**Hand-over after visit: state hospital supply agency**

The agency's depots stack cartons of ward supplies by hand, and backs are suffering. It will tender for a collaborative palletizing cell: a six-axis robot arm that stacks cases beside people, without a fence. Framework volume is 100 cells a year.

**The work**
- Cases are 372 × 520 × 165 mm and up to 7 kg, with a taped seam along the middle of the top, lengthwise. They arrive by conveyor at one end of the cell.
- Pallets are 1,120 × 1,050 × 140 mm, with six cases to a layer and six layers. One pallet fills while the other is changed. Staff must see each pallet's state from the aisle.
- Rate: five cases a minute.
- The arm carries 10 kg at its tool mounting, gripping gear included. The mounting follows ISO 9409-1-50-4-M6, so that tools from later tenders fit.

**The place**
- Floor stops hold the two pallets with their 1,120 mm sides facing, 620 mm apart. The cell stands in that gap and may be 1,350 mm long.
- At most 400 kg, for the goods lifts. It is moved by hand pallet truck: forks 160 mm wide, 540 mm over both, 85 mm high when lowered.
- One 120 V outlet, 1,200 W. No compressed air.
- Indoors, up to 35 °C, with cardboard dust. Outside surfaces at standing height are wiped with disinfectant.

**Safety**
- ISO 10218-1 and ISO/TS 15066. Stopping to IEC 60204-1, category 1, with a stop button at each end. A stop must not drop the case.

**Tender terms**
- The agency's electricians must be able to replace a failed joint drive on site within one shift. Spares must be orderable singly for ten years, without dependence on one robot maker.
- Bids above $70,000 are excluded. We need a making cost below $45,000.

Processes and suppliers are open.

The designer's answer:

**1. Reach: the far bottom corner decides**

Gripper and wrist put the cups 417 mm below the wrist bend axis. The wrist therefore works at 722 mm above the floor for the first layer and 1,547 mm for the sixth.

- An arm on a low pedestal, with its shoulder at 700 mm, would need √(1,165² + 847²) = 1,440 mm for the sixth layer's far corner.
- A lift column would solve that, but adds a driven axis and cost.
- I put the arm on its own control cabinet. This brings the shoulder to 1,215 mm and uses no second piece of floor.

Links of 710 and 540 mm give 1,250 mm from shoulder to wrist. The sixth layer's far corner takes 1,211 mm. On the lowest layer a central grip would need 1,265 mm, so the cups take that case 86 mm off its middle, which needs 1,191 mm.

The upper arm runs 215 mm beside the base axis. The forearm then clears its straight part by 215 − 62 − 60 = 93 mm. The wrist steps out to the same side, so J4 must roll it away before a full fold.

**2. Gripping a taped carton without an air line**

Cases stand 2 mm apart, which leaves no room for clamp jaws, so I lift by vacuum from above. Two 24 V diaphragm pumps sit in the gripper.

Twelve 40 mm cups stand in three rows of four. Along the case, the middle row would lie on the tape seam and could leak; a 0.8 mm restrictor in each cup limits such leaks. With four cups open I estimate that 0.18 bar remains: 8 × 1,075 mm² × 0.018 N/mm² = 155 N, against 69 N of case. This needs testing on real cartons. A stop by J1's brake at full reach pulls the case sideways with 7 × 1.17 × 605 / 37 = 134 N, against about 0.5 × (155 − 69) = 43 N of friction. The gripper therefore lies across the case, with the seam 82 / 2 − 20 = 21 mm clear of the cups, and the controller must leave a case at the infeed, for staff to take off, unless the vacuum sensor shows enough grip for such a stop. That limit has to be worked out, and cups on the tape's edges tried. It must also cover the off-centre case, which pulls on one outer row of four cups with 69 / 3 + 69 × 86 / 110 = 77 N.

**3. Six drives from three sizes**

A bought arm would tie the agency to its maker. I build each joint as a cartridge: frameless motor, strain wave gear, crossed roller bearing, brake, encoders, torque sensor and drive board. It is tested on the bench and screwed into its casting. Each size serves two joints, so 100 cells need 200 of each, which helps the cost.

With estimated masses of 5, 8, 2.5 and 4.5 kg for upper arm, elbow, forearm and wrist, and elbow and wrist taken at their bend axes:

| Joint | Needed, N m | Rated / peak, N m |
|---|---|---|
| J1 turn | acceleration only; about 37 kg m², with the arm stretched out and the rotor included, reaches 120°/s in about 0.3 s | 281 / 459 |
| J2 shoulder | 28.0 kg m × 9.81 = 275, arm level, tool hanging | 281 / 459 |
| J3 elbow | 8.5 kg m × 9.81 = 83 | 137 / 204 |
| J4 forearm roll | about 20, from the 150 mm wrist offset | 137 / 204 |
| J5 wrist bend | 7 × 9.81 × 0.086 = 6, off-centre case | 40 / 70 |
| J6 tool turn | acceleration only, about 0.3 kg m² of gripper and case, before the rotor | 40 / 70 |

The gear sets the rated torque of the large joints, the motor that of the others. The large brake holds 5 × 121 = 605 N m at the output, and I use that as the structure's shock load. It is above the large joints' 459 N m peak, so before release the supplier must confirm what single shocks their gears stand, and how many, as well as the output bearings' tilting ratings.

Contact is sensed at the joint output, because friction in a 120:1 gear hides a light touch from the motor current. J1's sensor has eight spokes, each taking 605 / (8 × 0.0395) = 1.9 kN. It is 42CrMo4 at 34 HRC.

**4. Hollow links at 100 a year**

Milling the upper arm from solid would start with over 50 kg of aluminium for a 5 kg part, and no cutter reaches the whole hollow. Die-casting tools do not pay at this volume. Base and links are therefore cored sand castings in A356-T6; the five links have 5 to 6 mm walls. Six covers of sintered nylon need no moulds.

**5. Standing firm in a 620 mm gap**

The feet can be only 500 mm apart across the cell. Without ballast, about 180 kg would resist tipping with 180 × 9.81 × 0.25 = 441 N m, less than the 605 N m stop. A steel slab of 1,120 × 570 × 30 mm adds 150 kg and raises this to 809 N m. A stop with the arm upright also pushes sideways, high up, so the slab has holes for four M12 floor anchors. The agency has yet to say whether its floors may be drilled.

Four 50 × 4 mm square tubes carry a 20 mm top plate. The arm's post bolts through the deck into that plate, so the thin case carries no arm load. The hidden frame is coated mild steel. The case is 2 mm stainless 304 on a 3 mm plinth, for the disinfectant.

Fork openings are 190 mm wide at 380 mm centres, and the slab's underside is 104 mm above the floor.

A stainless hood closes round the shoulder with a 2.5 mm gap, too narrow for a fingertip.

**6. Power, stopping and wires**

The 48 V drive rail runs through the hollow joints, from board to board, with no outside hose to snag. Cables are held on both sides of each joint and twist over a free length.

A separate 48 V safety rail feeds only gate drivers and brakes. A stop opens it at once. The motors hold the arm while the brakes shut, estimated at 40 ms, and the contactors open after 0.3 s. The 24 V rail stays on, so the pumps keep the case.

**Bought parts**

Gears, motors, brakes, encoders, bearings and seals; controller, pendant, rear stop button, stack lights and pallet sensors; pumps, valve and cups; connectors, latch, hinges and levelling feet.

**Making**

- Slab: flame-cut. Legs: sawn. Top plate: laser-cut, then faced, tapped and reamed after welding, because welding moves it.
- Case, door and hood: laser-cut and folded, with wide flat faces and few bends.
- Post: sawn tube between laser-cut plates, faced at both ends after welding.
- Castings: machined at joints and covers, then painted.
- Motor housings, shields, shafts and sensors: turned; shafts and sensors are then ground at their seats.
- Gripper body and lid: milled from plate. Manifold: milled acetal.
- Gaskets: cut from sheet. Boards: placed by machine.

**Assembly and service**

1. Weld and machine the frame; fit feet, pallet sensors, controller and rail.
2. Lower the welded case over it. Screw down the deck, then the plinth through its shims.
3. Fit door, lights, pendant and post; lay in the base harness.
4. Build and test six cartridges.
5. Build the arm outward from the base, threading cables through each joint.
6. Fit the gripper, close covers and hood, bolt the cell to the test floor, set zeros, and test brakes and stops.
7. Level and anchor on site.

A cartridge comes out once its joint is parted. The output screws are reached through a cover of the link that they hold, and at J6 under the tool flange. J1's can be reached only once J2's cartridge is out. The hatch opens the cabinet's side.

**Check against the brief**

- Six layers, on either pallet: met at 1,211 of 1,250 mm; the lowest far corner is met only with the off-centre grip. A seventh layer needs that grip at its far corner too; an eighth is out of reach even with it.
- 10 kg at the tool: to be tested. With the arm level and the tool hanging, J2 needs about 275 of its rated 281 N m, and the elbow's own overhang takes most of the rest. A case held out sideways asks J5 for more than 44 N m, above its rated 40; with the whole arm stretched out, J2 passes 300 N m. Both are for short moves only.
- Tool face: ISO 9409-1-50-4-M6, missed for tools with a solid centring boss of 3 mm or more, as the cable socket stands in the recess. The socket must move to a side port of the wrist sleeve; the ways for its leads, and for the gripper's cable into the closed extension, have to be worked out.
- Five cases a minute: to be tested at safe contact speeds and with real cartons, as each case left at the infeed holds up the next. A 120° swing takes about 1.3 s.
- 620 mm gap: met; the plinth is 594 mm wide. The pendant's cable stands out further, but past the pallet's end.
- Length: met, about 1,195 of 1,350 mm over plinth and pendant, mains cord apart.
- Mass: met by estimate, 330 of 400 kg; weigh the first cell.
- Pallet truck: met, 104 mm over 85 mm forks.
- Pallet state: met from the pendant's end, with one three-colour light for each pallet, 77 mm past the loads' ends. From beside a full load, 1,130 mm high, the view of the lenses, which begin at 1,022 mm, has to be tried.
- Supply: 120 V and no air line, met. The controller is rated at 1,200 W, but J2 alone takes 28 A × 48 V = 1,344 W at its peak, so short peaks are to be tested. The 48 V drive supply gives 14 A, so the controller's buffer battery must carry the rest of each peak; its size has to be worked out.
- 35 °C, dust and wiping: to be tested.
- Safety standards and stopping: to be tested. Case holding in a stop: missed when a row of cups leaks, until the vacuum limit is set; otherwise to be tested. Stop buttons at both ends: missed while the pendant is out of its holder, as that end then has none. It needs a fixed button of its own, whose place beside door and hinges has to be worked out. Software zones, not hard stops, keep the arm off cabinet and load.
- Drive change in one shift: to be tested. Two power plugs, at J2 and J3, are soldered on after threading and must come off to draw those harnesses.
- Single spares for ten years: to be secured in supply contracts; the cartridges use separately bought gears and motors.
- Cost: not costed, so a making cost below $45,000 isn't shown; parts and hours have to be priced before release. Sand castings, three joint sizes, printed covers, a mild steel frame and no lift column serve it.
- The castings' cover lugs are thicker than the walls that feed them. Chills in the sand cool them first, and one lug of the first castings is to be sectioned.

**Open points**

Not yet in the model that follows:

- Needed before release: stop button at the pendant's end, vacuum limit, tool socket with the gripper's cable.
- Needed before the controller is ordered: battery size.

design.py (build123d, millimetres) builds the pieces and their assembly, and ends with product, the parts list, where each made piece names the folder of its shop programs. Its other words: bodies: what moves as one, the first standing still; joins: how the copies of a body hold; joints: a tree, each at 0 in the pose drawn; after: joints that move first; holds_by: the pair that keeps a setting, or hand, or load; lifts_off: kept on by its weight, or free to be pulled out; stops: copies that meet at the end of a range; couples: gears, screws, belts and cables; order: each copy with the way it comes from, and how far; show: about six seconds of the product at work; beside: lies by the product; yearly: how many are made in a year; spec: the ratings, loads, sizes and flows of such a product; drives: what moves each axis; tools: tool points with their payload; unit: two parts of one bought reducer or screw; harnesses: wires and cables with their ends, holds and runs, cut to length. Part 1 of 5:

FILE: design.py
"""Collaborative palletizing cell: a six-axis 10 kg arm with a vacuum gripper on a stainless control cabinet."""
import math
from collections import defaultdict
from dataclasses import dataclass
from functools import cache

from build123d import *


# ---- Axes
SHOULDER_HEIGHT, UPPER_ARM, FOREARM, WRIST_OFFSET, FLANGE_REACH = 245, 710, 540, 150, 160
ARM_OFFSET = 215  # the upper arm's middle beside the plane of J1
HEADING, UPPER_ARM_RISE, FOREARM_DROP = -100, 8, 49
HOME_HEADING = -180  # J1 is at zero when the arm points at the infeed

# ---- Fits and threads
PRESS, BEARING_FIT, SLIP, BOND, LOCATE, LEAD_IN = 0.05, 0.01, 0.04, 0.06, 0.08, 0.5  # on diameters, and the chamfer of every seat
OUTER_RING_PLAY, PRELOAD_GAP, RUBBER_FIT, SEAL_SQUEEZE = 0.03, 1.8, 0.3, 0.6  # of the motors' bearings and the joints' seals
PITCH = {3: 0.5, 4: 0.7, 5: 0.8, 6: 1, 8: 1.25, 10: 0.75, 16: 1.5, 20: 2.5, 22: 1.5, 25: 1.5}
CLEAR = {3: 3.4, 4: 4.5, 5: 5.5, 6: 6.6, 8: 9}
CAP_HEAD = {3: (5.5, 2.5), 4: (7, 3), 5: (8.5, 4), 6: (10, 5), 8: (13, 6)}  # ISO 4762: head, key
BUTTON_HEAD = {3: (5.7, 1.65, 2), 4: (7.6, 2.2, 2.5), 6: (10.5, 3.3, 4)}  # ISO 7380: head, height, key
SHORT_THREAD = 7  # depth of blind M3 and M4 threads
CLINCH_HOLE, CLINCH_BODY = 5.4, 7.9  # self-clinching nut M4
PANEL_CLEAR = 5.5  # for M4, with room for a weldment's scatter
G_EIGHTH, G_EIGHTH_PITCH = 9.73, 0.907  # ISO 228 G1/8
PITCH[G_EIGHTH] = G_EIGHTH_PITCH

# ---- Joint cartridges: z runs toward the output, from the face that sits on the casting
BEARING_WIDTH, TUBE_BEARING_WIDTH, LIP_SEAL_WIDTH, FRONT_WALL, SHIELD, SPIGOT = 7, 4, 5, 3, 10, 1.5
HAT, GEAR_PILOT, SHIELD_PILOT, EDGE_BREAK = 4, 2.5, 3, 0.3  # less their chamfers, the pilots bear over 1.9 and 2.4 mm
GEAR_LID, LID_GAP, SHEAR_WEB = 1.5, 0.3, 1.2
WAVE_STRIP, WAVE_WIDTH, WAVE_FREE = 0.45, 2.4, 3
BRAKE_EAR, BOARD_THICKNESS, SOLDER = 3, 1.6, 0.05
ENCODER_SLEEVE, ENCODER_HEIGHT, ENCODER_GAP, ENCODER_PLATE, ENCODER_BOSS, ENCODER_SOCKET = 6, 5.5, 0.5, 1, 4, 2.2
PILOT, SEAM_GAP, SEAL_DEPTH, SEAL_RIM, SKIRT_WALL = 2, 1.5, 2, 2.5, 4.5
GEAR_HOLES, SPLINE_SCREWS, OUTPUT_SCREWS, LEAD_SLOT = 12, 16, 8, 4
THRUST_RING, SEAT_THREAD = 3, 11  # the steel ring under the heads of a hub's screws, and the blind threads for J4 and J6
SINK_WIDTH, SINK_EDGE, SINK_AIR, SINK_RIM, SINK_ANGLES, SINK_COUNTERBORE = 42, 28, 1, 105, (162, 198), (6.5, 3.5)  # the heat sink under the large bridge
PAD, PAD_GAP = (21, 34, 1), 0.8  # its thermal pad, and the gap that squeezes it
TIE_POST, STAY_WIDTH, STAY_TAB, STAY_TIE, STAY_SHORT = 20, 8, 14, 9, 3.2  # the cable stay behind the board ends just short of the axis
SMALL_STAY_SHORT, FEED_STAY = 3.5, 34
PILLAR_ANGLES, SHIELD_ANGLES, MOTOR_LEAD_ANGLE, BRAKE_LEAD_ANGLE = (0, 120, 240), (90, 210, 330), -58, 58


@dataclass(eq=False)
class Size:
    """One size of joint: diameters and thicknesses, from the gear back to the board."""
    name: str
    gear: int  # size of the hat-type strain wave gear
    ratio: int
    outer: float  # crossed roller bearing: outside, raceway, bore
    race: float
    inner: float
    outer_circle: float
    spline: float  # circular spline, its bolt circle, and the flexspline's teeth
    spline_circle: float
    flex: float
    screw: float
    flange: float
    bearing_width: float
    spline_width: float
    sensor_plate: float  # torque sensor
    hub: float
    hub_rise: float
    hub_circle: float
    hub_screw: float
    dowel: float
    window: float
    spokes: int
    spoke: float
    pocket: float
    web: float  # the next link's web and its cable hole
    web_hole: float
    seat: float  # bore in the casting, and the depth of its ring
    seat_ring: float
    can: float  # motor
    stator: float
    stack: float
    end_turn: float
    rotor: float
    rotor_bore: float
    shaft: float
    shaft_bore: float
    ball_bearing: float
    waves: int
    tube: float  # cable tube, its rear bearing and its lip seal (outside, width)
    tube_bore: float
    tube_bearing: float
    tube_seal: tuple
    brake: float
    brake_width: float
    board: float
    lead_hole: float

    def __post_init__(s):
        s.hat_top = s.flange + HAT
        s.outer_top = s.hat_top + s.bearing_width
        s.inner_top = s.outer_top + 2
        s.spline_top = s.inner_top + s.spline_width
        s.sensor_foot = s.spline_top + GEAR_LID
        s.plate_top = s.sensor_foot + s.sensor_plate
        s.hub_top = s.plate_top + s.hub_rise
        s.pocket_depth = (s.sensor_plate - LID_GAP - SHEAR_WEB) / 2
        s.cam_foot, s.cam_top = s.inner_top - 5.5, s.spline_top - 1
        s.wall = s.flange - FRONT_WALL
        s.seal_foot = s.wall + BEARING_WIDTH + SPIGOT
        s.stack_top = s.wall - 2 - s.end_turn
        s.stack_foot = s.stack_top - s.stack
        s.shield_front = s.stack_foot - s.end_turn - 1.5
        s.can_end, s.shield_end = s.shield_front - SHIELD_PILOT, s.shield_front - SHIELD
        s.brake_end = s.shield_end - s.brake_width
        s.shaft_end, s.shaft_top = s.brake_end + 1.5, s.cam_top - s.tube_seal[1]
        s.tube_bearing_top = s.brake_end + 0.5
        s.encoder_end = s.brake_end - ENCODER_HEIGHT
        s.encoder_face = s.encoder_end - ENCODER_GAP
        s.board_face = s.encoder_face - ENCODER_BOSS
        s.board_top = s.board_face - BOARD_THICKNESS
        s.tube_end, s.tube_top, s.tube_neck, s.lid_hub = s.board_face - 3, s.plate_top - 1.5, s.tube - 1, s.tube + 6
        s.can_circle, s.pillar_circle = (s.can + s.stator) / 2, s.board - 8
        s.bearing_seat = s.ball_bearing + OUTER_RING_PLAY
        s.window_circle = s.hub + s.window + 1
        s.lead_radius, s.brake_room = (s.stator - s.lead_hole) / 2, s.brake - 14
        s.output_ring, s.motor_ring, s.ring_seat = s.shaft + 10, s.shaft + 22, s.shaft + 4
        s.spline_thread = 3 * s.screw


LARGE = Size("Large", gear=32, ratio=120, outer=142, race=116, inner=88, outer_circle=132, spline=110, spline_circle=100, flex=82, screw=5,
             flange=7, bearing_width=19.5, spline_width=14, sensor_plate=8, hub=70, hub_rise=9, hub_circle=54, hub_screw=8, dowel=5, window=8, spokes=8, spoke=18, pocket=13,
             web=10, web_hole=40, seat=120, seat_ring=12, can=110, stator=94, stack=26, end_turn=7, rotor=58, rotor_bore=47, shaft=30, shaft_bore=25, ball_bearing=42, waves=4,
             tube=20, tube_bore=17, tube_bearing=27, tube_seal=(30, 5), brake=86, brake_width=18, board=104, lead_hole=9)
MEDIUM = Size("Medium", gear=25, ratio=100, outer=110, race=89, inner=68, outer_circle=102, spline=85, spline_circle=76, flex=64, screw=4,
              flange=6, bearing_width=15.5, spline_width=10, sensor_plate=6.5, hub=52, hub_rise=8, hub_circle=40, hub_screw=6, dowel=4, window=6, spokes=4, spoke=13, pocket=9,
              web=8, web_hole=29, seat=92, seat_ring=11, can=90, stator=76, stack=18, end_turn=5, rotor=47, rotor_bore=38, shaft=30, shaft_bore=25, ball_bearing=42, waves=4,
              tube=20, tube_bore=17, tube_bearing=27, tube_seal=(30, 5), brake=68, brake_width=15, board=84, lead_hole=8)
SMALL = Size("Small", gear=17, ratio=100, outer=80, race=63, inner=47, outer_circle=74, spline=60, spline_circle=54, flex=44, screw=3,
             flange=5, bearing_width=11.5, spline_width=6.5, sensor_plate=5, hub=38, hub_rise=6.5, hub_circle=30, hub_screw=4, dowel=3, window=4, spokes=4, spoke=9, pocket=6,
             web=6, web_hole=22, seat=66, seat_ring=8, can=64, stator=50, stack=14, end_turn=4, rotor=32, rotor_bore=26, shaft=20, shaft_bore=16, ball_bearing=32, waves=3,
             tube=15, tube_bore=12, tube_bearing=21, tube_seal=(21, 3), brake=48, brake_width=13, board=64, lead_hole=5.5)

# ---- Links: each lies in its own XY plane, with one leg along X and a barrel along Y
LOFT_STEPS, COVER_WALL, CAST_FILLET = 24, 3, 3
COVER_FOAM, COVER_GAP, COVER_STOP = 1.5, 1, 6  # the gasket free and squeezed, and the bosses that stop the cover there
LUG_INSET, LUG_WIDTH, LUG_DEPTH, COVER_SCREW, COVER_FLOOR = 8, 11, 10, 3, 5
BASE_FOOT, BASE_FOOT_HEIGHT, BASE_CIRCLE, BASE_COLLAR, BASE_WAIST, BASE_BORE = 190, 14, 170, 153, 134, 122
SHOULDER_RADIUS, ELBOW_RADIUS, WRIST_RADIUS = 76, 63, 53
J1_SEAT, J2_SEAT, J3_SEAT, J4_SEAT, J5_SEAT, J6_SEAT = 105, 93, 112, 114, 71, 100  # from the foot (J1) or the housing's corner
J2_SEAM, J3_SEAM, J5_SEAM = 128, 138, 90
ELBOW_GUARD = dict(start=100, end=145, seat=J4_SEAT, outer=120, spigot=113, bore=111, seal=115)
WRIST_GUARD = dict(start=88, end=108, seat=J6_SEAT, outer=100, spigot=92, bore=84, seal=89)
UPPER_ARM_ROWS = [(160, 62), (300, 54), (440, 50), (570, 52)]  # along the link, radius
FOREARM_ROWS = [(110, 44), (200, 45), (300, 50), (FOREARM - ELBOW_GUARD["end"] - SEAM_GAP, ELBOW_GUARD["outer"] / 2)]  # from the wrist back
TIE_BAR, TIE_HORN = 8, 15  # cast across the long links, with a horn for the cable tie
STRAP, UPPER_STRAP_AT, FORE_STRAP_AT = (25, 2.5), 280, 205  # width and thickness; along each link
ELBOW_PLUG, ELBOW_PLUG_AT = 8, 78

# ---- Tool flange (ISO 9409-1-50-4-M6) and gripper
SLEEVE, SLEEVE_BORE, SLEEVE_CIRCLE, SLEEVE_SCREWS, TOOL_SOCKET, SOCKET_NOSE = 90, 83, 74, 6, 10, 9
PORT_HEIGHT, PORT_ANGLES = 33, (-108, -72)  # two spare ports for tool sockets, capped
ISO_CIRCLE, ISO_SCREW, ISO_RECESS, ISO_DOWEL = 50, 6, 31.5, 6
FLANGE_THICKNESS = FLANGE_REACH - J6_SEAT - SMALL.hub_top - SMALL.web
ADAPTER, ADAPTER_HEIGHT, STUB, STUB_LENGTH, STUB_BORE = 64, 12, 38, 24, 22
EXTENSION, EXTENSION_BORE, EXTENSION_LENGTH, COLLAR, COLLAR_HEIGHT, COLLAR_CIRCLE = 58, 52, 172, 84, 6, 72
GRIPPER_LENGTH, GRIPPER_WIDTH, GRIPPER_HEIGHT, GRIPPER_CORNER, LID = 280, 160, 36, 6, 6
GRIPPER_WALL, GRIPPER_FLOOR, POCKET_CORNER, LID_BEAM, LID_POCKET = 6, 4, 11, 90, 2.5
GASKET_SHEET, GASKET = 1, 0.8  # free and squeezed
CUP, CUP_HEIGHT, CUP_PITCH = 40, 30, (82, 55)
CUPS = [(CUP_PITCH[0] * (i - 1.5), CUP_PITCH[1] * j) for i in range(4) for j in (-1, 0, 1)]
LID_SCREWS = [(i * (GRIPPER_LENGTH - 40) / 6, j * (GRIPPER_WIDTH - GRIPPER_WALL) / 2) for i in (-3, -1, 1, 3) for j in (-1, 1)] + \
             [(i * (GRIPPER_LENGTH - GRIPPER_WALL) / 2, 0) for i in (-1, 1)]
SILENCER_AT, RELIEF_AT = (54, 0), (98, 0)
RESTRICTOR = 0.8  # in each cup: with one cup open the others keep 0.38 bar (450 N), with a row of four open 0.18 bar (155 N)
MANIFOLD, CHANNEL = (20, 8), (6, 3)  # wide, high
MANIFOLD_TOP, HOSE_RISE, BARB = GRIPPER_FLOOR + COVER_GAP + MANIFOLD[1], 6, 8
MANIFOLD_SCREWS = [(x + side * 6.5, y) for x, _ in CUPS[::3] for side, y in ((1, -37), (-1, 22))] + [(i * CUP_PITCH[0], CUP_PITCH[1] + 6.5) for i in (-1, 0, 1)]
ELBOWS_AT, VALVE_AT, GAUGE_AT = [(side * 20, CUP_PITCH[1]) for side in (-1, 1)], (CUP_PITCH[0] / 2, 0), (-CUP_PITCH[0] / 2, 0)
VALVE, GAUGE = (15, 18), (10, 14)  # diameter, height
PUMP, PUMP_HEAD, PUMP_MOTOR = (54, 85, 30), 32, 27
PUMPS_AT, PUMP_SCREWS = [(side * CUP_PITCH[0], 0) for side in (-1, 1)], [(-18, 0), (18, 0)]  # from the middle of the head
TOOL_BOARD, TOOL_BOARD_AT, TOOL_PILLAR = (54, 72), (0, -33), 8
TOOL_BOARD_SCREWS = [(x, y) for x in (-22.5, 22.5) for y in (-31.5, 31.5)]
TOOL_BOARD_SOCKETS = {"J1": (0, -31, 0), "J2": (-22, -20, 90), "J3": (22, -20, 90), "J4": (22, 4, 90), "J5": (-22, 4, 90)}  # x, y, turn: supply, pumps, valve, vacuum sensor

# ---- Cabinet: the origin lies on the floor under J1
REAR, FRONT, HALF_WIDTH, DECK, SHEET = -250, 835, 240, 860, 2
MIDDLE = (REAR + FRONT) / 2
PLINTH_LENGTH, PLINTH_WIDTH, PLINTH_TOP, PLINTH_GAP, PLINTH_SHEET = 1145, 594, 140, 3, 3
PLINTH_OPENING, SLAB, SLAB_THREAD = (930, 390), (1120, 570, 30), 18
SHIM, SHIMS = 3, [(x, y) for x in (-485, 485) for y in (-210, 210)]  # the case hangs by its deck; packs of 0 to 6 mm close the gap under its plinth
SLAB_TOP = PLINTH_TOP - PLINTH_SHEET - SHIM
SLAB_FOOT = SLAB_TOP - SLAB[2]
FEET, FOOT_PAD, FOOT_THREAD, FOOT_TOP = [(x, y) for x in (-485, 485) for y in (-250, 250)], 80, 20, SLAB_TOP - 4
# The site's four M12 rods in drop-in anchors take a brake stop at 0.6 kN each. They are drilled and set through the slab, in the empty bay behind the hatch
ANCHOR_HOLE, ANCHORS = 18, [(x - MIDDLE, y) for x in (-60, 60) for y in (-60, 60)]
FORK_WAY, FORK_HEIGHT, FORKS_AT = 190, SLAB_FOOT + 8, (50, 430)  # a truck's forks lift the slab, clear of the plinth, on both sides of the centre of mass
EYE, EYE_AT, EYE_CABLE_HOLE, EYE_CABLE_AT = (20, 32, 12), (560, 268), 20, (560, 168)  # the pallet sensors under the slab, one on each side
LEG, LEG_WALL, TOP_PLATE = 50, 4, (320, 370, 20)
LEGS = [(x, y) for x in (125, -125) for y in (-150, 150)]
LEG_LENGTH = DECK - SHEET - TOP_PLATE[2] - SLAB_TOP
POST, POST_WALL, POST_CORNER, POST_LENGTH, POST_FOOT, POST_HEAD, POST_PLATE = 100, 5, 10, 90, 156, 200, 10
POST_SCREWS = [(x * i, y * j) for x, y in ((65, 45), (45, 65)) for i in (-1, 1) for j in (-1, 1)]
POST_DOWEL, POST_DOWELS, DECK_SCREWS, DECK_EARTH_AT = 8, [(0, -65), (0, 65)], [(0, -125), (0, 125)], (235, -120)
POST_GLAND = (12, 24)  # beside the middle, above the foot plate
HAND_HOLE, HAND_COVER = (72, 66, 20), (80, 78)  # in the post's far side, for the plugs of J1
HAND_SCREWS = [(i * (HAND_COVER[0] / 2 - 6), j * (HAND_COVER[1] / 2 - 6)) for i in (-1, 1) for j in (-1, 1)]
CONDUIT, FITTING_THREAD, FITTING_LENGTH = 21.8, 25, 30
MOUNT = DECK + POST_LENGTH + 2 * POST_PLATE
HOOD, HOOD_WALL, HOOD_SLOPE, HOOD_SIDES, HOOD_TAB, HOOD_SCREW_HEIGHT = 390, 76, 15, 8, (40, 24), 14
HOOD_NECK = 2 * (SHOULDER_RADIUS + 2.5)  # round, with its edge ground smooth: the even gap takes no fingertip and draws nothing in
HOOD_VENT, HOOD_VENT_HEIGHTS = (96, 5), (28, 42, 56)
DOOR, DOOR_DEPTH, DOOR_HEIGHT, DOOR_GAP, DOORWAY = (580, 420), 18, 495, 3, (530, 370)
HINGE_HEIGHTS, HINGE_BARREL, LATCH_AT, ISOLATOR_AT = (290, 700), 12, (165, 470), (145, 675)  # y, z
EMBLEM, EMBLEM_AT, EMBLEM_STAND, EMBLEM_SHEET, EMBLEM_PITCH = 156, (292, 738), 12, 3, 132
LIGHTS, LIGHT, LIGHT_FOOT_CIRCLE = [(715, -187), (715, 187)], 60, 48
LIGHT_POLE, LIGHT_BASE, LIGHT_LENS, LIGHT_CAP = 102, 60, 53, 15
DECK_SOCKET_AT, DECK_SOCKET_TURN = (210, 90), 35
DECK_FLANGE, DECK_HOOD, DECK_CUT_OUT, DECK_SOCKET_PITCH = (80, 43), (60, 43), (52, 35), (70, 32)  # heavy-duty connector, housing size 6B
HOOK, HOOK_AT, HOOK_SCREWS, PENDANT_GLAND_HEIGHT = (50, 30, 55), (730, 740), (25, 45), 520  # on the far side, for the pendant's cable
REAR_STOP_AT, LINE_SOCKET_AT, CONTACT_BLOCK = (-40, 812), (50, 812), (30, 40, 42)  # y, z, toward the infeed
HOLDER, HOLDER_DEPTH, HOLDER_LEAN, HOLDER_DROP = (356, 190), 50, 27, 66
BRACKET_SHEET, BRACKET_FOOT, BRACKET_LEG, BRACKET_BEND_AT = 4, (80, 190), (180, 150), 831
BRACKET_SCREWS, HOLDER_SCREWS = [(x, y) for x in (-66, -30) for y in (-85, 85)], [(s, y) for s in (70, 160) for y in (-45, 45)]
DOUBLER, DOUBLER_AT = (156, 2 * (HALF_WIDTH - SHEET), 5), 750  # under the lights and the pendant's bracket
HATCH, HATCH_AT, HATCH_LAP = (830, 610), (172, 480), 25  # in the far side
HATCH_SCREWS = [(i * (HATCH[0] - HATCH_LAP) / 2, j * (HATCH[1] - HATCH_LAP) / 2) for i in (-1, 0, 1) for j in (-1, 0, 1) if i or j]
DOOR_SEAL, PANEL_HOLE, LATCH_FLATS, ISOLATOR_KEY = (10, 4.5), 22.5, 20, (3, 12.6)
CONTROLLER, CONTROLLER_AT = (410, 277, 370), (520, 0)
CONTROLLER_SCREWS = [(x, y) for x in (-217, 217) for y in (-110, 110)]
RAIL_HEIGHT, RAIL_LENGTH, EARTH_AT = 640, 340, (230, -150)
FAN, FAN_DEPTH, FAN_HEIGHTS, FAN_PITCH, MAINS_AT = 116, 40, (700, 300), 105, (-150, 220)
PALLET, CASE, PALLET_AT = (1120, 1050, 140), (372, 520, 165), (48, 835)

FROM_FACE = (Align.CENTER, Align.CENTER, Align.MIN)
INTO_FACE = (Align.CENTER, Align.CENTER, Align.MAX)


# ---- Sketches and features that many pieces use
def polar(radius, angle):
    return radius * math.cos(math.radians(angle)), radius * math.sin(math.radians(angle))


def circle_of(diameter, angles):
    return [polar(diameter / 2, a) for a in angles]


def bolt_circle(diameter, count, first=0):
    return circle_of(diameter, [first + k * 360 / count for k in range(count)])


def square_of(pitch, at=(0, 0)):
    return [(at[0] + i * pitch / 2, at[1] + j * pitch / 2) for i in (-1, 1) for j in (-1, 1)]


def level(z):
    return Plane.XY.offset(z)


def chamfered(profile):
    """A turned outline, given as (diameter, z) or (diameter, z, chamfer), as (radius, z) corners."""
    corners = [Vector(p[0] / 2, p[1]) for p in profile]
    out = []
    for k, (point, corner) in enumerate(zip(profile, corners)):
        beside = corners[k - 1], corners[(k + 1) % len(corners)]
        out += [corner + (other - corner).normalized() * point[2] for other in beside] if len(point) > 2 else [corner]
    return [(p.X, p.Y) for p in out]


def half_section(profile, at=Plane.XY):
    return at * (Plane.XZ * Face(Wire.make_polygon(chamfered(profile))))


def turn(profile, at=Plane.XY, mode=Mode.ADD):
    revolve(half_section(profile, at), Axis(at.origin, at.z_dir), mode=mode)


def band(bore, outside, z0, z1):
    return [(bore, z0), (outside, z0), (outside, z1), (bore, z1)]


def drill(face, points, diameter, depth):
    """Holes into a face; a negative depth goes the other way."""
    with Locations(*[face.location * Pos(*p) for p in points]):
        Cylinder(diameter / 2, abs(depth), align=INTO_FACE if depth > 0 else FROM_FACE, mode=Mode.SUBTRACT)


def tap_drill(thread):
    return round((thread - PITCH[thread]) * 20) / 20


def tap_blind(face, points, thread, depth):
    drill(face, points, thread, depth)
    drill(face, points, tap_drill(thread), depth + math.copysign(2 * PITCH[thread], depth))


def make_ring(bore, outside, z0, z1):
    with BuildPart() as ring:
        turn(band(bore, outside, z0, z1))
    return ring.part


# ---- Joint cartridge: made pieces
def mounting_holes(s):
    """Eight of the gear's twelve screws go on into the casting."""
    return [p for k, p in enumerate(bolt_circle(s.outer_circle, GEAR_HOLES)) if k % 3]


def keeper_holes(s):
    """The other four keep the gear on the motor housing."""
    return bolt_circle(s.outer_circle, GEAR_HOLES // 3)


def spline_holes(s):
    return bolt_circle(s.spline_circle, SPLINE_SCREWS, 180 / SPLINE_SCREWS)


def hub_holes(s):
    return bolt_circle(s.hub_circle, OUTPUT_SCREWS, 180 / OUTPUT_SCREWS)


def dowel_hole(s, clock=0):
    return circle_of(s.hub_circle, [180 + clock])


def motor_housing_profile(s):
    nose, nose_top, lip, seal = s.ball_bearing + 7, s.seal_foot + LIP_SEAL_WIDTH + LEAD_IN, s.ball_bearing - 4, s.shaft + 10
    return [(s.stator + BOND, s.can_end, EDGE_BREAK), (s.can, s.can_end, LEAD_IN), (s.can, -6), (s.seat - LOCATE, -5), (s.seat - LOCATE, 0),
            (s.outer, 0, 0.3), (s.outer, s.flange, 0.3), (s.race - SLIP, s.flange), (s.race - SLIP, s.flange + GEAR_PILOT, EDGE_BREAK), (nose, s.flange + GEAR_PILOT),
            (nose, nose_top, LEAD_IN), (seal, nose_top, LEAD_IN), (seal, s.seal_foot), (lip, s.seal_foot), (lip, s.wall + BEARING_WIDTH),
            (s.bearing_seat, s.wall + BEARING_WIDTH), (s.bearing_seat, s.wall, LEAD_IN), (s.stator - 2, s.wall), (s.stator - 2, s.stack_top), (s.stator + BOND, s.stack_top)]


def make_motor_housing(s):
    with BuildPart() as housing:
        turn(motor_housing_profile(s))
        drill(level(s.flange), mounting_holes(s), CLEAR[s.screw], s.flange)
        drill(level(s.flange), keeper_holes(s), s.screw, s.flange)
        tap_blind(level(s.can_end), circle_of(s.can_circle, SHIELD_ANGLES), 3, -SHORT_THREAD)
    return housing.part


def end_shield_profile(s):
    front, lip = s.shield_front, s.ball_bearing - 4
    floor = front - BEARING_WIDTH - PRELOAD_GAP
    return [(lip, s.shield_end), (s.can, s.shield_end, LEAD_IN), (s.can, s.can_end), (s.stator + BOND - SLIP, s.can_end), (s.stator + BOND - SLIP, front, EDGE_BREAK),
            (s.bearing_seat, front, LEAD_IN), (s.bearing_seat, floor), (lip, floor)]


def lead_notch(s, less=0):
    """Open to the rim: the motor's leads slant out through it, and pass outside the brake."""
    with BuildSketch() as outline:
        SlotCenterPoint(polar(s.can / 2, MOTOR_LEAD_ANGLE), polar(s.lead_radius, MOTOR_LEAD_ANGLE), s.lead_hole - less)
    return outline.sketch


def make_end_shield(s):
    face = level(s.shield_front)
    with BuildPart() as shield:
        turn(end_shield_profile(s))
        drill(face, circle_of(s.can_circle, SHIELD_ANGLES), CLEAR[3], SHIELD)
        drill(face, circle_of(s.pillar_circle, PILLAR_ANGLES), 3, SHIELD)
        extrude(face * lead_notch(s), -SHIELD, mode=Mode.SUBTRACT)
        if s is LARGE:
            drill(face, SINK_SCREWS, 3, SHIELD)
    return shield.part


def rotor_shaft_profile(s, stock=0):
    """Ground to k5 under the bearings and the lip seal, and to u5 under the wave generator and the hubs of brake and encoder, whose bores are H6."""
    end, rear = s.shaft_end, s.shield_front
    seat, journal, shoulder, collar = s.shaft - 1 + PRESS + stock, s.shaft + BEARING_FIT + stock, s.shaft + 3.5, s.rotor_bore + 3
    return [(s.shaft_bore, end), (seat, end, LEAD_IN + stock / 2), (seat, s.shield_end - 1), (journal, s.shield_end - 1, 0.2), (journal, rear), (shoulder, rear),
            (shoulder, s.stack_foot - 1), (s.rotor_bore - BOND, s.stack_foot - 1, LEAD_IN), (s.rotor_bore - BOND, s.stack_top), (collar, s.stack_top),
            (collar, s.stack_top + 2), (shoulder, s.stack_top + 2), (shoulder, s.wall), (journal, s.wall), (journal, s.cam_foot, 0.2), (seat, s.cam_foot),
            (seat, s.shaft_top, LEAD_IN + stock / 2), (s.shaft_bore, s.shaft_top)]


def make_rotor_shaft(s):
    with BuildPart() as shaft:
        turn(rotor_shaft_profile(s))
    return shaft.part


def torque_sensor_profile(s, stock=0):
    """Only the rim bears on the gear lid, so the whole torque passes through the spokes. Both pilots and both seats are ground after hardening."""
    rim, lip, relief, rear = s.spline + 4, s.spline_top - GEAR_PILOT, s.window_circle + s.window + 1, s.sensor_foot + LID_GAP
    foot, top, socket, hub = s.sensor_foot - stock / 2, s.hub_top + stock / 2, s.spline + SLIP - stock, s.hub - LOCATE + stock
    return [(s.lid_hub + 1, rear, LEAD_IN), (relief, rear), (relief + 1, foot), (socket, foot), (socket, lip, EDGE_BREAK + stock / 2), (rim, lip, EDGE_BREAK),
            (rim, s.plate_top, LEAD_IN), (hub, s.plate_top), (hub, top, LEAD_IN + stock), (s.tube_bore, top, 1.5 + stock / 2),
            (s.tube_bore, s.plate_top), (s.lid_hub + 1, s.plate_top)]


def sensor_windows(s):
    """First and last angle of each window between the sensor's spokes."""
    half = math.degrees((s.spoke + s.window) / s.window_circle)
    return [(k * 360 / s.spokes + half, (k + 1) * 360 / s.spokes - half) for k in range(s.spokes)]


def sensor_pockets(s, less=0):
    """Sunk into both faces of each spoke. They leave a web in its middle plane, which the torque shears and a tilting moment hardly strains."""
    with BuildSketch() as outline:
        with PolarLocations(s.window_circle / 2, s.spokes):
            SlotOverall(s.pocket - less, s.window - less, rotation=90)
    return outline.sketch


def make_torque_sensor(s):
    """Quenched and tempered to 34 HRC, at which it yields from 900 MPa. The large one has eight spokes, as the whole arm tilts on that of J1."""
    with BuildPart() as sensor:
        turn(torque_sensor_profile(s))
        with BuildSketch(level(s.plate_top)):
            for first, last in sensor_windows(s):
                SlotArc(Edge.make_circle(s.window_circle / 2, start_angle=first, end_angle=last), s.window)
        extrude(amount=-s.sensor_plate, mode=Mode.SUBTRACT)
        for floor in (s.sensor_foot + LID_GAP, s.plate_top - s.pocket_depth):
            extrude(level(floor) * sensor_pockets(s), s.pocket_depth, mode=Mode.SUBTRACT)
        with Locations((s.hub / 2, 0, s.plate_top + 1)):
            Box(s.hub, LEAD_SLOT, s.hub_rise, align=FROM_FACE, mode=Mode.SUBTRACT)
        drill(level(s.plate_top), spline_holes(s), CLEAR[s.screw], s.sensor_plate)
        drill(level(s.hub_top), hub_holes(s), s.hub_screw, s.hub_top - s.sensor_foot)
        drill(level(s.hub_top), dowel_hole(s), s.dowel, s.hub_top - s.sensor_foot)
    return sensor.part


def thrust_ring_profile(s):
    return band(s.web_hole - 1, web_facing(s) - 0.4, 0, THRUST_RING)


def make_thrust_ring(s):
    """Lies in the spot face of a cast web, and spreads the preload of the hub's screws to 130 MPa or less."""
    with BuildPart() as ring:
        turn(thrust_ring_profile(s))
        drill(level(THRUST_RING), hub_holes(s), CLEAR[s.hub_screw], THRUST_RING)
    return ring.part


def gear_lid_profile(s):
    socket, rim, top = s.tube - PRESS - BEARING_FIT, s.spline - LOCATE, s.tube_top + 1
    return [(socket, s.spline_top, EDGE_BREAK), (rim, s.spline_top), (rim, s.sensor_foot, EDGE_BREAK), (s.lid_hub, s.sensor_foot),
            (s.lid_hub, top, LEAD_IN), (s.tube_bore, top), (s.tube_bore, s.tube_top), (socket, s.tube_top)]


def make_gear_lid(s):
    """Bedded on the circular spline in flange sealant, it shuts the grease in and carries the cable tube."""
    with BuildPart() as lid:
        turn(gear_lid_profile(s))
        drill(level(s.sensor_foot), spline_holes(s), CLEAR[s.screw], GEAR_LID)
    return lid.part


def cable_tube_profile(s, stock=0):
    """Ground to g6 for the lip seal and the rear bearing; the output's encoder ring is bonded on its neck, against the shoulder."""
    neck, track, shoulder = s.tube_neck - BOND, s.tube - BEARING_FIT + stock, s.encoder_end + ENCODER_PLATE
    return [(s.tube_bore, s.tube_end), (neck, s.tube_end, EDGE_BREAK), (neck, shoulder), (track, shoulder, 0.2 + stock / 2),
            (track, s.tube_top, EDGE_BREAK + stock / 2), (s.tube_bore, s.tube_top)]


def make_cable_tube(s):
    with BuildPart() as tube:
        turn(cable_tube_profile(s))
    return tube.part


def encoder_hub_profile(s):
    """From the brake's rear face. Pressed on the rotor shaft up to the brake's hub, it holds the motor's encoder ring and the cable tube's bearing."""
    lip, seat, top, collar = (s.tube + s.tube_bearing) / 2, s.tube_bearing + OUTER_RING_PLAY, s.tube_bearing_top - s.brake_end, s.ring_seat + 4
    return [(seat, -4, EDGE_BREAK), (s.ring_seat - SLIP, -4, EDGE_BREAK), (s.ring_seat - SLIP, -1.5), (collar, -1.5), (collar, -0.5), (s.ring_seat, -0.5),
            (s.ring_seat, ENCODER_SLEEVE, EDGE_BREAK), (s.shaft - 1, ENCODER_SLEEVE, EDGE_BREAK), (s.shaft - 1, top + 0.8), (lip, top + 0.8), (lip, top), (seat, top)]


def make_encoder_hub(s):
    with BuildPart() as hub:
        turn(encoder_hub_profile(s))
    return hub.part


SINK_HEIGHT, SINK_SCREWS = LARGE.shield_end - LARGE.board_face - PAD_GAP, circle_of(LARGE.pillar_circle, SINK_ANGLES)


def heat_sink_outline():
    with BuildSketch() as outline:
        Circle(SINK_RIM / 2)
        with Locations((-SINK_EDGE, 0)):
            Rectangle(LARGE.can, SINK_WIDTH, align=(Align.MAX, Align.CENTER), mode=Mode.INTERSECT)
    return outline.sketch


def make_heat_sink():
    """Stands on the end shield in thermal paste and reaches over the brake, under all six transistors: their heat goes by the motor housing into the casting."""
    top = level(SINK_HEIGHT)
    with BuildPart() as sink:
        extrude(heat_sink_outline(), SINK_HEIGHT)
        Cylinder(LARGE.brake / 2 + SINK_AIR, LARGE.brake_width + SINK_AIR, align=FROM_FACE, mode=Mode.SUBTRACT)
        drill(top, SINK_SCREWS, CLEAR[3], SINK_HEIGHT)
        drill(top, SINK_SCREWS, *SINK_COUNTERBORE)
    return sink.part


def board_outline(s):
    with BuildSketch() as outline:
        Circle(s.board / 2)
        Circle(s.tube / 2 + 2, mode=Mode.SUBTRACT)
        with Locations(*circle_of(s.board, (MOTOR_LEAD_ANGLE, BRAKE_LEAD_ANGLE))):
            Circle(s.lead_hole / 2 + 1.5, mode=Mode.SUBTRACT)
    return outline.sketch


def board_sockets(s):
    """Radius and angle of each socket, seen from the parts' side: power in and out, motor, brake, bus in and out, torque sensor."""
    rim, near, apart = (26.5, 16.5, 53) if s is SMALL else (33, 20, 48)
    power = 36 if s is LARGE else rim
    return {"J1": (power, 27), "J2": (power, -27), "J3": (21 if s is SMALL else 28, 90), "J4": (rim, -90), "J5": (near, apart), "J6": (near, -57 if s is SMALL else -apart), "J7": (near, 0)}


def make_drive_board(s):
    with BuildPart() as board:
        extrude(board_outline(s), BOARD_THICKNESS)
        drill(level(BOARD_THICKNESS), circle_of(s.pillar_circle, PILLAR_ANGLES), 3.2, BOARD_THICKNESS)
    return board.part


# ---- Joint cartridge: bought pieces, without their teeth, rollers, balls and windings
def make_flexspline(s):
    diaphragm = s.flange + GEAR_PILOT + 0.5
    with BuildPart() as hat:
        turn([(s.race, s.flange, EDGE_BREAK), (s.outer, s.flange), (s.outer, s.hat_top), (s.race, s.hat_top), (s.race, diaphragm + 0.8), (s.flex, diaphragm + 0.8),
              (s.flex, s.cam_top), (s.flex - 2, s.cam_top), (s.flex - 2, diaphragm), (s.race, diaphragm)])
        drill(level(s.hat_top), bolt_circle(s.outer_circle, GEAR_HOLES), CLEAR[s.screw], HAT)
    return hat.part


def make_circular_spline(s):
    with BuildPart() as spline:
        turn([(s.flex + 0.1, s.inner_top), (s.spline, s.inner_top), (s.spline, s.spline_top, EDGE_BREAK), (s.flex + 0.1, s.spline_top)])
        drill(level(s.spline_top), spline_holes(s), CLEAR[s.screw], s.spline_width)
    return spline.part


def make_wave_generator(s):
    dish, rim, seal = s.shaft + 6, s.flex * 0.75, s.tube_seal[0]
    with BuildPart() as cam:
        turn([(s.shaft - 1, s.cam_foot, 0.2), (dish, s.cam_foot), (dish, s.inner_top + 1), (rim, s.inner_top + 1), (rim, s.inner_top - 1),
              (s.flex - 2.1, s.inner_top - 1), (s.flex - 2.1, s.cam_top), (seal, s.cam_top, EDGE_BREAK), (seal, s.shaft_top), (s.shaft - 1, s.shaft_top)])
    return cam.part


def raceway(s, play):
    """The vee in which the crossed rollers run, from the rear forward."""
    middle, roller = s.hat_top + s.bearing_width / 2, s.bearing_width / 6
    return [(s.race + play, middle - roller), (s.race + play + 2 * roller, middle), (s.race + play, middle + roller)]


def make_output_bearing_outer(s):
    with BuildPart() as ring:
        turn([(s.outer, s.hat_top), (s.race + 0.1, s.hat_top), *raceway(s, 0.1), (s.race + 0.1, s.outer_top), (s.outer, s.outer_top)])
        drill(level(s.outer_top), bolt_circle(s.outer_circle, GEAR_HOLES), CLEAR[s.screw], s.bearing_width)
    return ring.part


def make_output_bearing_inner(s):
    with BuildPart() as ring:
        turn([(s.inner, s.hat_top + 0.5), (s.race, s.hat_top + 0.5), *raceway(s, 0), (s.race, s.inner_top), (s.inner, s.inner_top)])
        drill(level(s.inner_top), spline_holes(s), s.screw, s.spline_thread)
    return ring.part


def make_stator(s):
    bore, coil_in, coil_out = s.rotor + 1, s.rotor + 3, s.stator - 3
    with BuildPart() as stator:
        turn(band(bore, s.stator, s.stack_foot, s.stack_top))
        turn(band(coil_in, coil_out, s.stack_foot - s.end_turn, s.stack_top + s.end_turn))
    return stator.part


def make_rotor(s):
    with BuildPart() as rotor:
        turn([(s.rotor_bore, s.stack_foot), (s.rotor, s.stack_foot), (s.rotor, s.stack_top), (s.rotor_bore, s.stack_top, LEAD_IN)])
    return rotor.part


def ball_track(land, width):
    return [(land, width / 3), (land - width / 5, width / 2), (land, width * 2 / 3)]


def bearing_land(bore, outside):
    return bore + 0.3 * (outside - bore)


def make_bearing_inner_ring(bore, outside, width):
    land = bearing_land(bore, outside)
    with BuildPart() as ring:
        turn([(bore, 0, 0.2), (land, 0), *ball_track(land, width), (land, width), (bore, width, 0.2)])
    return ring.part


def make_bearing_outer_ring(bore, outside, width):
    """With its balls and shields."""
    land, shoulder = bearing_land(bore, outside) + 0.1, outside - 0.4 * (outside - bore)
    with BuildPart() as ring:
        turn([(outside, 0, 0.2), (shoulder, 0), (shoulder, 0.4), (land, 0.4), *ball_track(land, width), (land, width - 0.4), (shoulder, width - 0.4), (shoulder, width), (outside, width, 0.2)])
    return ring.part


def make_wave_spring(s):
    """A gapped ring, squeezed from WAVE_FREE to PRELOAD_GAP: it presses the floating rear bearing forward with 68 N, in the small joint with 55 N."""
    height, outer = PRELOAD_GAP + 0.3, s.ball_bearing / 2 - 0.3
    sag = lambda angle: (height - WAVE_STRIP) * (1 + polar(1, s.waves * angle)[0]) / 2
    section = lambda angle: Wire.make_polygon([(*polar(outer - r, angle), z - sag(angle)) for r, z in ((WAVE_WIDTH, -WAVE_STRIP), (0, -WAVE_STRIP), (0, 0), (WAVE_WIDTH, 0))])
    with BuildPart() as spring:
        loft([Face(section(angle)) for angle in range(-15, 335, 15)])
    return spring.part


def make_lip_seal(d, outside, width):
    wall = (outside - d) / 5
    with BuildPart() as seal:
        turn([(d + 1, 0), (outside + RUBBER_FIT, 0, 0.4), (outside + RUBBER_FIT, width), (outside - wall, width), (outside - wall, 1.2), (d + wall + 1, 1.2),
              (d + wall + 0.5, width - 0.5), (d + 0.6, width - 0.5), (d - RUBBER_FIT, width - 1.5)])
    return seal.part


def make_brake(s):
    """Spring-applied brake: plate, armature and magnet, with three ears."""
    bore, room, plate = s.shaft + 5, s.brake_room, s.shield_end - BRAKE_EAR
    with BuildPart() as brake:
        with BuildSketch(level(s.shield_end)):
            Circle(s.brake / 2)
            with PolarLocations(s.pillar_circle / 4, len(PILLAR_ANGLES)):
                SlotCenterToCenter(s.pillar_circle / 2, 8)
        extrude(amount=-BRAKE_EAR)
        with Locations((0, 0, s.brake_end)):
            Cylinder(s.brake / 2, s.brake_width, align=FROM_FACE)
        turn([(0, s.brake_end), (bore, s.brake_end), (bore, plate - 3), (room, plate - 3), (room, plate), (bore, plate), (bore, s.shield_end), (0, s.shield_end)], mode=Mode.SUBTRACT)
        drill(level(s.shield_end), circle_of(s.pillar_circle, PILLAR_ANGLES), CLEAR[3], BRAKE_EAR)
    return brake.part


def make_brake_disc(s):
    plate = s.shield_end - BRAKE_EAR
    with BuildPart() as disc:
        turn([(s.shaft - 1, s.brake_end + ENCODER_SLEEVE), (s.shaft + 4, s.brake_end + ENCODER_SLEEVE), (s.shaft + 4, s.shield_end - 1), (s.shaft - 1, s.shield_end - 1, 0.2)])
        turn(band(s.shaft + 2, s.brake_room - 1, plate - 2.9, plate - 0.1))
    return disc.part


def make_motor_encoder_ring(s):
    with BuildPart() as ring:
        turn(band(s.ring_seat, s.motor_ring, s.brake_end - 4, s.brake_end - 1.5))
        turn(band(s.output_ring + 2, s.motor_ring, s.encoder_end, s.brake_end - 4))
    return ring.part


def make_output_encoder_ring(s):
    with BuildPart() as ring:
        turn(band(s.tube_neck, s.output_ring, s.encoder_end, s.encoder_end + ENCODER_PLATE))
        turn(band(s.tube_neck, s.tube_neck + 4, s.encoder_end - 2.5, s.encoder_end))
    return ring.part


def encoder_plug(s):
    """Radius and angle, seen from the board's parts' side, of the plug by which the encoder stacks on the board."""
    return s.motor_ring / 2 - 5, -95


def make_encoder_stator(s):
    """Two sets of printed coils, each with its own converter. The rings carry copper patterns and no magnets, so neither they nor the brake's field disturb each other."""
    ears, (radius, angle) = circle_of(s.pillar_circle, PILLAR_ANGLES), encoder_plug(s)
    with BuildPart() as stator:
        with BuildSketch(level(s.encoder_face)):
            Circle(s.motor_ring / 2)
            with PolarLocations(s.pillar_circle / 4, len(PILLAR_ANGLES)):
                SlotCenterToCenter(s.pillar_circle / 2, 8)
            Circle(s.tube_neck / 2 + 3, mode=Mode.SUBTRACT)
        extrude(amount=-ENCODER_PLATE)
        with Locations(*[(*p, s.encoder_face) for p in ears]):
            Cylinder(3, ENCODER_BOSS, align=INTO_FACE)
        with Locations(Rot(0, 0, -angle) * Pos(radius, 0, s.encoder_face)):
            Box(2.5, 5, ENCODER_BOSS - ENCODER_SOCKET - SOLDER, align=INTO_FACE)
        drill(level(s.encoder_face), ears, 3.1, ENCODER_BOSS)
    return stator.part


def make_grommet(s):
    grip, end = s.tube_neck - 0.5, s.tube_end
    with BuildPart() as grommet:
        turn([(s.tube_bore, end - 2, 0.8), (s.tube_neck + 2, end - 2, 0.8), (s.tube_neck + 2, end + 4), (grip, end + 4), (grip, end), (s.tube_bore, end)])
    return grommet.part


def make_web_grommet(s):
    with BuildPart() as grommet:
        turn([(d, z, 1.5) for d, z in band(s.tube_bore, s.web_hole + 0.6, s.hub_top, s.hub_top + s.web)])
    return grommet.part


def make_gauge_foil(s):
    """A flexible ring joins the shear gauges, which are potted on the webs, into two separate bridges."""
    with BuildPart() as foil:
        turn(band(s.hub + 2, s.hub + 2 * s.window, s.plate_top, s.plate_top + 0.6))
        extrude(level(s.plate_top) * sensor_pockets(s, less=1.4), -s.pocket_depth)
        with Locations((s.hub / 2 + 2.5, 0, s.plate_top)):
            Box(2, 5, 4.2, align=FROM_FACE)  # where the lead is soldered
    return foil.part


def pillar_length(s):
    return s.shield_end - BRAKE_EAR - s.encoder_face


def make_pillar(length, stud):
    with BuildPart() as pillar:
        with BuildSketch():
            RegularPolygon(2.5, 6, major_radius=False, rotation=30)
        extrude(amount=length)
        Cylinder(1.5, stud, align=INTO_FACE)
        drill(level(length), [(0, 0)], 3, 7)
    return pillar.part


def make_face_seal(d):
    body, lip = d + RUBBER_FIT, SEAM_GAP + SEAL_SQUEEZE
    with BuildPart() as seal:
        turn([(d - 3, -SEAL_DEPTH), (body, -SEAL_DEPTH), (body, 0), (d - 1, 0.2), (d, lip), (d - 1.4, lip), (d - 3, 0)])
    return seal.part


# ---- Links: the skin is one loft between an inner and an outer rail, and the room inside is a second one
def oval(inner, outer, half):
    """The section between a point of each rail, reaching half to each side of their plane."""
    middle, out, up, step = (inner + outer) / 2, (inner - outer) / 2, Vector(0, 0, half), math.pi / 8
    point = lambda k: middle + out * math.cos(k * step) + up * math.sin(k * step)
    way = lambda k: (up * math.cos(k * step) - out * math.sin(k * step)) * step
    return Wire([Edge.make_spline([point(q + k) for k in range(5)], [way(q), way(q + 4)], parameters=list(range(5)), scale=False) for q in (0, 4, 8, 12)])


def corner_rows(barrel, barrel_length, radius, reach, slope, blend, wall):
    """Sections from a barrel's mouth on Y, round the ball-shaped corner, to a tapering leg on X."""
    barrel -= wall
    leg = lambda x: radius - wall + slope * (x - reach)
    rails = []
    for side, bend in ((1, blend + wall), (-1, min(barrel, leg(0)))):
        rail = Wire.make_polygon([(side * barrel, barrel_length), (side * barrel, side * leg(side * barrel)), (reach, side * leg(reach))], close=False)
        rails.append(rail.fillet_2d(bend, [rail.vertices().sort_by_distance((side * barrel, side * leg(side * barrel), 0))[0]]))
    rows = []
    for k in range(LOFT_STEPS + 1):
        inner, outer = (rail @ (k / LOFT_STEPS if (rail @ 0).X < reach - 1 else 1 - k / LOFT_STEPS) for rail in rails)
        t = min(max((k / LOFT_STEPS - 0.2) / 0.6, 0), 1)
        rows.append((inner, outer, barrel + (leg(max((inner.X + outer.X) / 2, 0)) - barrel) * t * t * (3 - 2 * t)))
    return rows


def tube_rows(rows, wall):
    """Round sections on a smooth curve through the rows, and the curve's slope at each end."""
    curve = Edge.make_spline([Vector(*r) for r in rows])
    count = round(curve.length / 12)
    points = [curve @ (k / count) for k in range(1, count + 1)]
    return [(Vector(p.X, p.Y - wall), Vector(p.X, wall - p.Y), p.Y - wall) for p in points], [(curve % t).Y / (curve % t).X for t in (0, 1)]


def shoulder_rows(wall):
    return corner_rows(SHOULDER_RADIUS, J2_SEAM, SHOULDER_RADIUS, SHOULDER_HEIGHT - J1_SEAT - SEAL_DEPTH - SEAM_GAP, 0, 12, wall)


def upper_arm_rows(wall):
    tube, (first, last) = tube_rows(UPPER_ARM_ROWS, wall)
    (x0, r0), (x1, r1) = UPPER_ARM_ROWS[0], UPPER_ARM_ROWS[-1]
    far = corner_rows(ELBOW_RADIUS, ARM_OFFSET - J3_SEAM - SEAM_GAP, r1, UPPER_ARM - x1, -last, 12, wall)
    return corner_rows(SHOULDER_RADIUS, ARM_OFFSET - J2_SEAM - SEAM_GAP, r0, x0, first, 12, wall) + tube[:-1] + \
        [(Vector(UPPER_ARM - p.X, p.Y), Vector(UPPER_ARM - q.X, q.Y), half) for p, q, half in reversed(far)]


def elbow_rows(wall):
    return corner_rows(ELBOW_RADIUS, J3_SEAM, ELBOW_GUARD["outer"] / 2, ELBOW_GUARD["start"], -0.03, 12, wall)


def forearm_rows(wall):
    tube, (first, _) = tube_rows(FOREARM_ROWS, wall)
    return corner_rows(WRIST_RADIUS, WRIST_OFFSET - J5_SEAM - SEAM_GAP, FOREARM_ROWS[0][1], FOREARM_ROWS[0][0], first, 10, wall) + tube


def wrist_rows(wall):
    return corner_rows(WRIST_RADIUS, J5_SEAM, WRIST_GUARD["outer"] / 2, WRIST_GUARD["start"], -0.04, 10, wall)


@dataclass(eq=False)
class Seat:
    """Where a cartridge sits in a casting. The plane is the cartridge's own; the casting ends skirt further on."""
    plane: Plane
    size: Size
    radius: float
    skirt: float = 0
    guard: dict = None


@dataclass(eq=False)
class Web:
    """Where a casting bolts to the output of a joint. The plane lies on the sensor's hub and looks out of the casting, which ends skirt further on."""
    plane: Plane
    size: Size
    radius: float
    skirt: float
    clock: float = 0  # of the dowel, so that the sensor's lead lies straight in the middle of the joint's range


@dataclass(eq=False)
class Link:
    rows: object
    wall: float
    openings: list
    seats: list = ()
    webs: list = ()
    tie_bars: list = ()
    plugs: list = ()


def on_x(x):
    return Plane((x, 0, 0), (0, -1, 0), (1, 0, 0))


def on_y(y, x=0):
    return Plane((x, y, 0), (-1, 0, 0), (0, 1, 0))

def opening(angle, offset, x=0):
    """The slanted face that a cover sits on, looking out of the corner."""
    out = Vector(*polar(1, angle))
    return Plane(Vector(x, 0) + out * offset, Vector(*polar(1, angle + 90)), out)


BASE_HOLES, BASE_DOWELS = bolt_circle(BASE_CIRCLE, 4), bolt_circle(BASE_CIRCLE, 2, 20)
BASE_FLANGE = Plane((BASE_FOOT_HEIGHT, 0, 0), (0, 0, -1), (1, 0, 0))
BASE_SEAT = Seat(on_x(J1_SEAT), LARGE, SHOULDER_RADIUS, SEAL_DEPTH)
SHOULDER = Link(shoulder_rows, 6, [opening(225, 9)], [Seat(on_y(J2_SEAT), LARGE, SHOULDER_RADIUS, J2_SEAM - J2_SEAT)],
                [Web(on_x(SHOULDER_HEIGHT - J1_SEAT - LARGE.hub_top), LARGE, SHOULDER_RADIUS, LARGE.hub_top - SEAL_DEPTH - SEAM_GAP)])
UPPER = Link(upper_arm_rows, 5.5, [opening(225, 23), opening(315, 18, UPPER_ARM)], [],
             [Web(on_y(ARM_OFFSET - J2_SEAT - LARGE.hub_top), LARGE, SHOULDER_RADIUS, J2_SEAT + LARGE.hub_top - J2_SEAM - SEAM_GAP, clock=180),
              Web(on_y(ARM_OFFSET - J3_SEAT - MEDIUM.hub_top, UPPER_ARM), MEDIUM, ELBOW_RADIUS, J3_SEAT + MEDIUM.hub_top - J3_SEAM - SEAM_GAP)],
             [(150, -18), (UPPER_ARM - 170, -18)])
ELBOW = Link(elbow_rows, 5, [opening(225, 8)], [Seat(on_y(J3_SEAT), MEDIUM, ELBOW_RADIUS, J3_SEAM - J3_SEAT), Seat(on_x(J4_SEAT), MEDIUM, ELBOW_GUARD["outer"] / 2, guard=ELBOW_GUARD)],
             plugs=[ELBOW_PLUG_AT])
FORE = Link(forearm_rows, 5, [opening(235, 7)], [],
            [Web(on_x(FOREARM - J4_SEAT - MEDIUM.hub_top), MEDIUM, FOREARM_ROWS[-1][1], J4_SEAT + MEDIUM.hub_top - ELBOW_GUARD["end"] - SEAM_GAP),
             Web(on_y(WRIST_OFFSET - J5_SEAT - SMALL.hub_top), SMALL, WRIST_RADIUS, J5_SEAT + SMALL.hub_top - J5_SEAM - SEAM_GAP, clock=90)],
            [(80, -29)])  # within a finger's reach of the cover
WRIST = Link(wrist_rows, 5, [opening(225, 8)], [Seat(on_y(J5_SEAT), SMALL, WRIST_RADIUS, J5_SEAM - J5_SEAT), Seat(on_x(J6_SEAT), SMALL, WRIST_GUARD["outer"] / 2, guard=WRIST_GUARD)])


@cache
def skin(link, wall=0):
    return Solid.make_loft([oval(*row) for row in link.rows(wall)])


@cache
def cover_screws(link, k):
    """Four screws on the diagonals of an opening, each the same way in from the skin."""
    plane = link.openings[k]
    edge = lambda start, way: min((plane.to_local_coords(p) for p, _ in skin(link).find_intersection_points(Axis(start, way).located(plane.location))
                                   if (plane.to_local_coords(p) - start).dot(way) > 0), key=lambda p: (p - start).length)
    ends = [edge(Vector(0, 1), Vector(side, 0)).X for side in (-1, 1)]
    middle, points = Vector(sum(ends) / 2, 0), []
    for angle, inward in ((35, 235), (145, 305)):
        p = edge(middle, Vector(*polar(1, angle))) + Vector(*polar(LUG_INSET, inward))
        points += [(round(p.X), round(p.Y)), (round(p.X), -round(p.Y))]
    return points


def lugs(link, k):
    """Outline of the screw lugs, which run out into the wall."""
    with BuildSketch(link.openings[k]) as outline:
        for x, y in cover_screws(link, k):
            SlotCenterPoint((x + math.copysign(7, x), y + math.copysign(10, y)), (x, y), LUG_WIDTH)
    return outline.sketch


def skin_radius(link, x):
    """On the side away from the barrel."""
    return -min(p.Y for p, _ in skin(link).find_intersection_points(Axis((x, 0, 0.01), (0, 1, 0))))


def plug_faces(link):
    return [Plane((x, -skin_radius(link, x) - 0.2, 0), (1, 0, 0), (0, -1, 0)) for x in link.plugs]


def make_strap(link, at):
    """Holds a tool's hose or cable along a link."""
    width, thickness = STRAP
    lining = [(2 * skin_radius(link, at + z), z) for z in (-width / 2, width / 2)]
    with BuildPart() as strap:
        turn(lining + [(d + 2 * thickness, z, 0.8) for d, z in reversed(lining)])
    return strap.part


def seat_depth(seat):
    return seat.guard["seat"] - seat.guard["start"] + 4 if seat.guard else seat.size.seat_ring


def seat_profile(seat):
    """What is machined out for a cartridge: pilot bore, seat face, skirt and the seal's recess."""
    s, back = seat.size, -seat_depth(seat)
    pilot = [(0, back), (s.seat, back), (s.seat, -LEAD_IN), (s.seat + 2 * LEAD_IN, 0)]
    if seat.guard:
        return pilot + [(0, 0)]
    bore, seal, floor = 2 * (seat.radius - SKIRT_WALL), 2 * (seat.radius - SEAL_RIM), seat.skirt - SEAL_DEPTH
    return pilot + ([(bore, 0), (bore, floor)] if floor else []) + [(seal, floor), (seal, seat.skirt + 1), (0, seat.skirt + 1)]


def web_bore(web):
    """The skirt in front of a web clears the gear where it reaches over it, and else only the sensor."""
    return 2 * (web.radius - (SKIRT_WALL if web.skirt > web.size.hub_top - web.size.outer_top else 7))


def web_facing(s):
    """Diameter of the face under the heads of the web's screws."""
    return s.hub_circle + CAP_HEAD[s.hub_screw][0] + 1


def web_profile(web):
    """What is machined out for the joint before: skirt, pilot for the sensor's hub, cable hole and the face behind it."""
    s = web.size
    return [(0, -s.web - 2), (web_facing(s), -s.web - 2), (web_facing(s), -s.web), (s.web_hole, -s.web), (s.web_hole, 0), (s.hub, 0), (s.hub, PILOT - LEAD_IN),
            (s.hub + 2 * LEAD_IN, PILOT), (web_bore(web), PILOT), (web_bore(web), web.skirt + 1), (0, web.skirt + 1)]
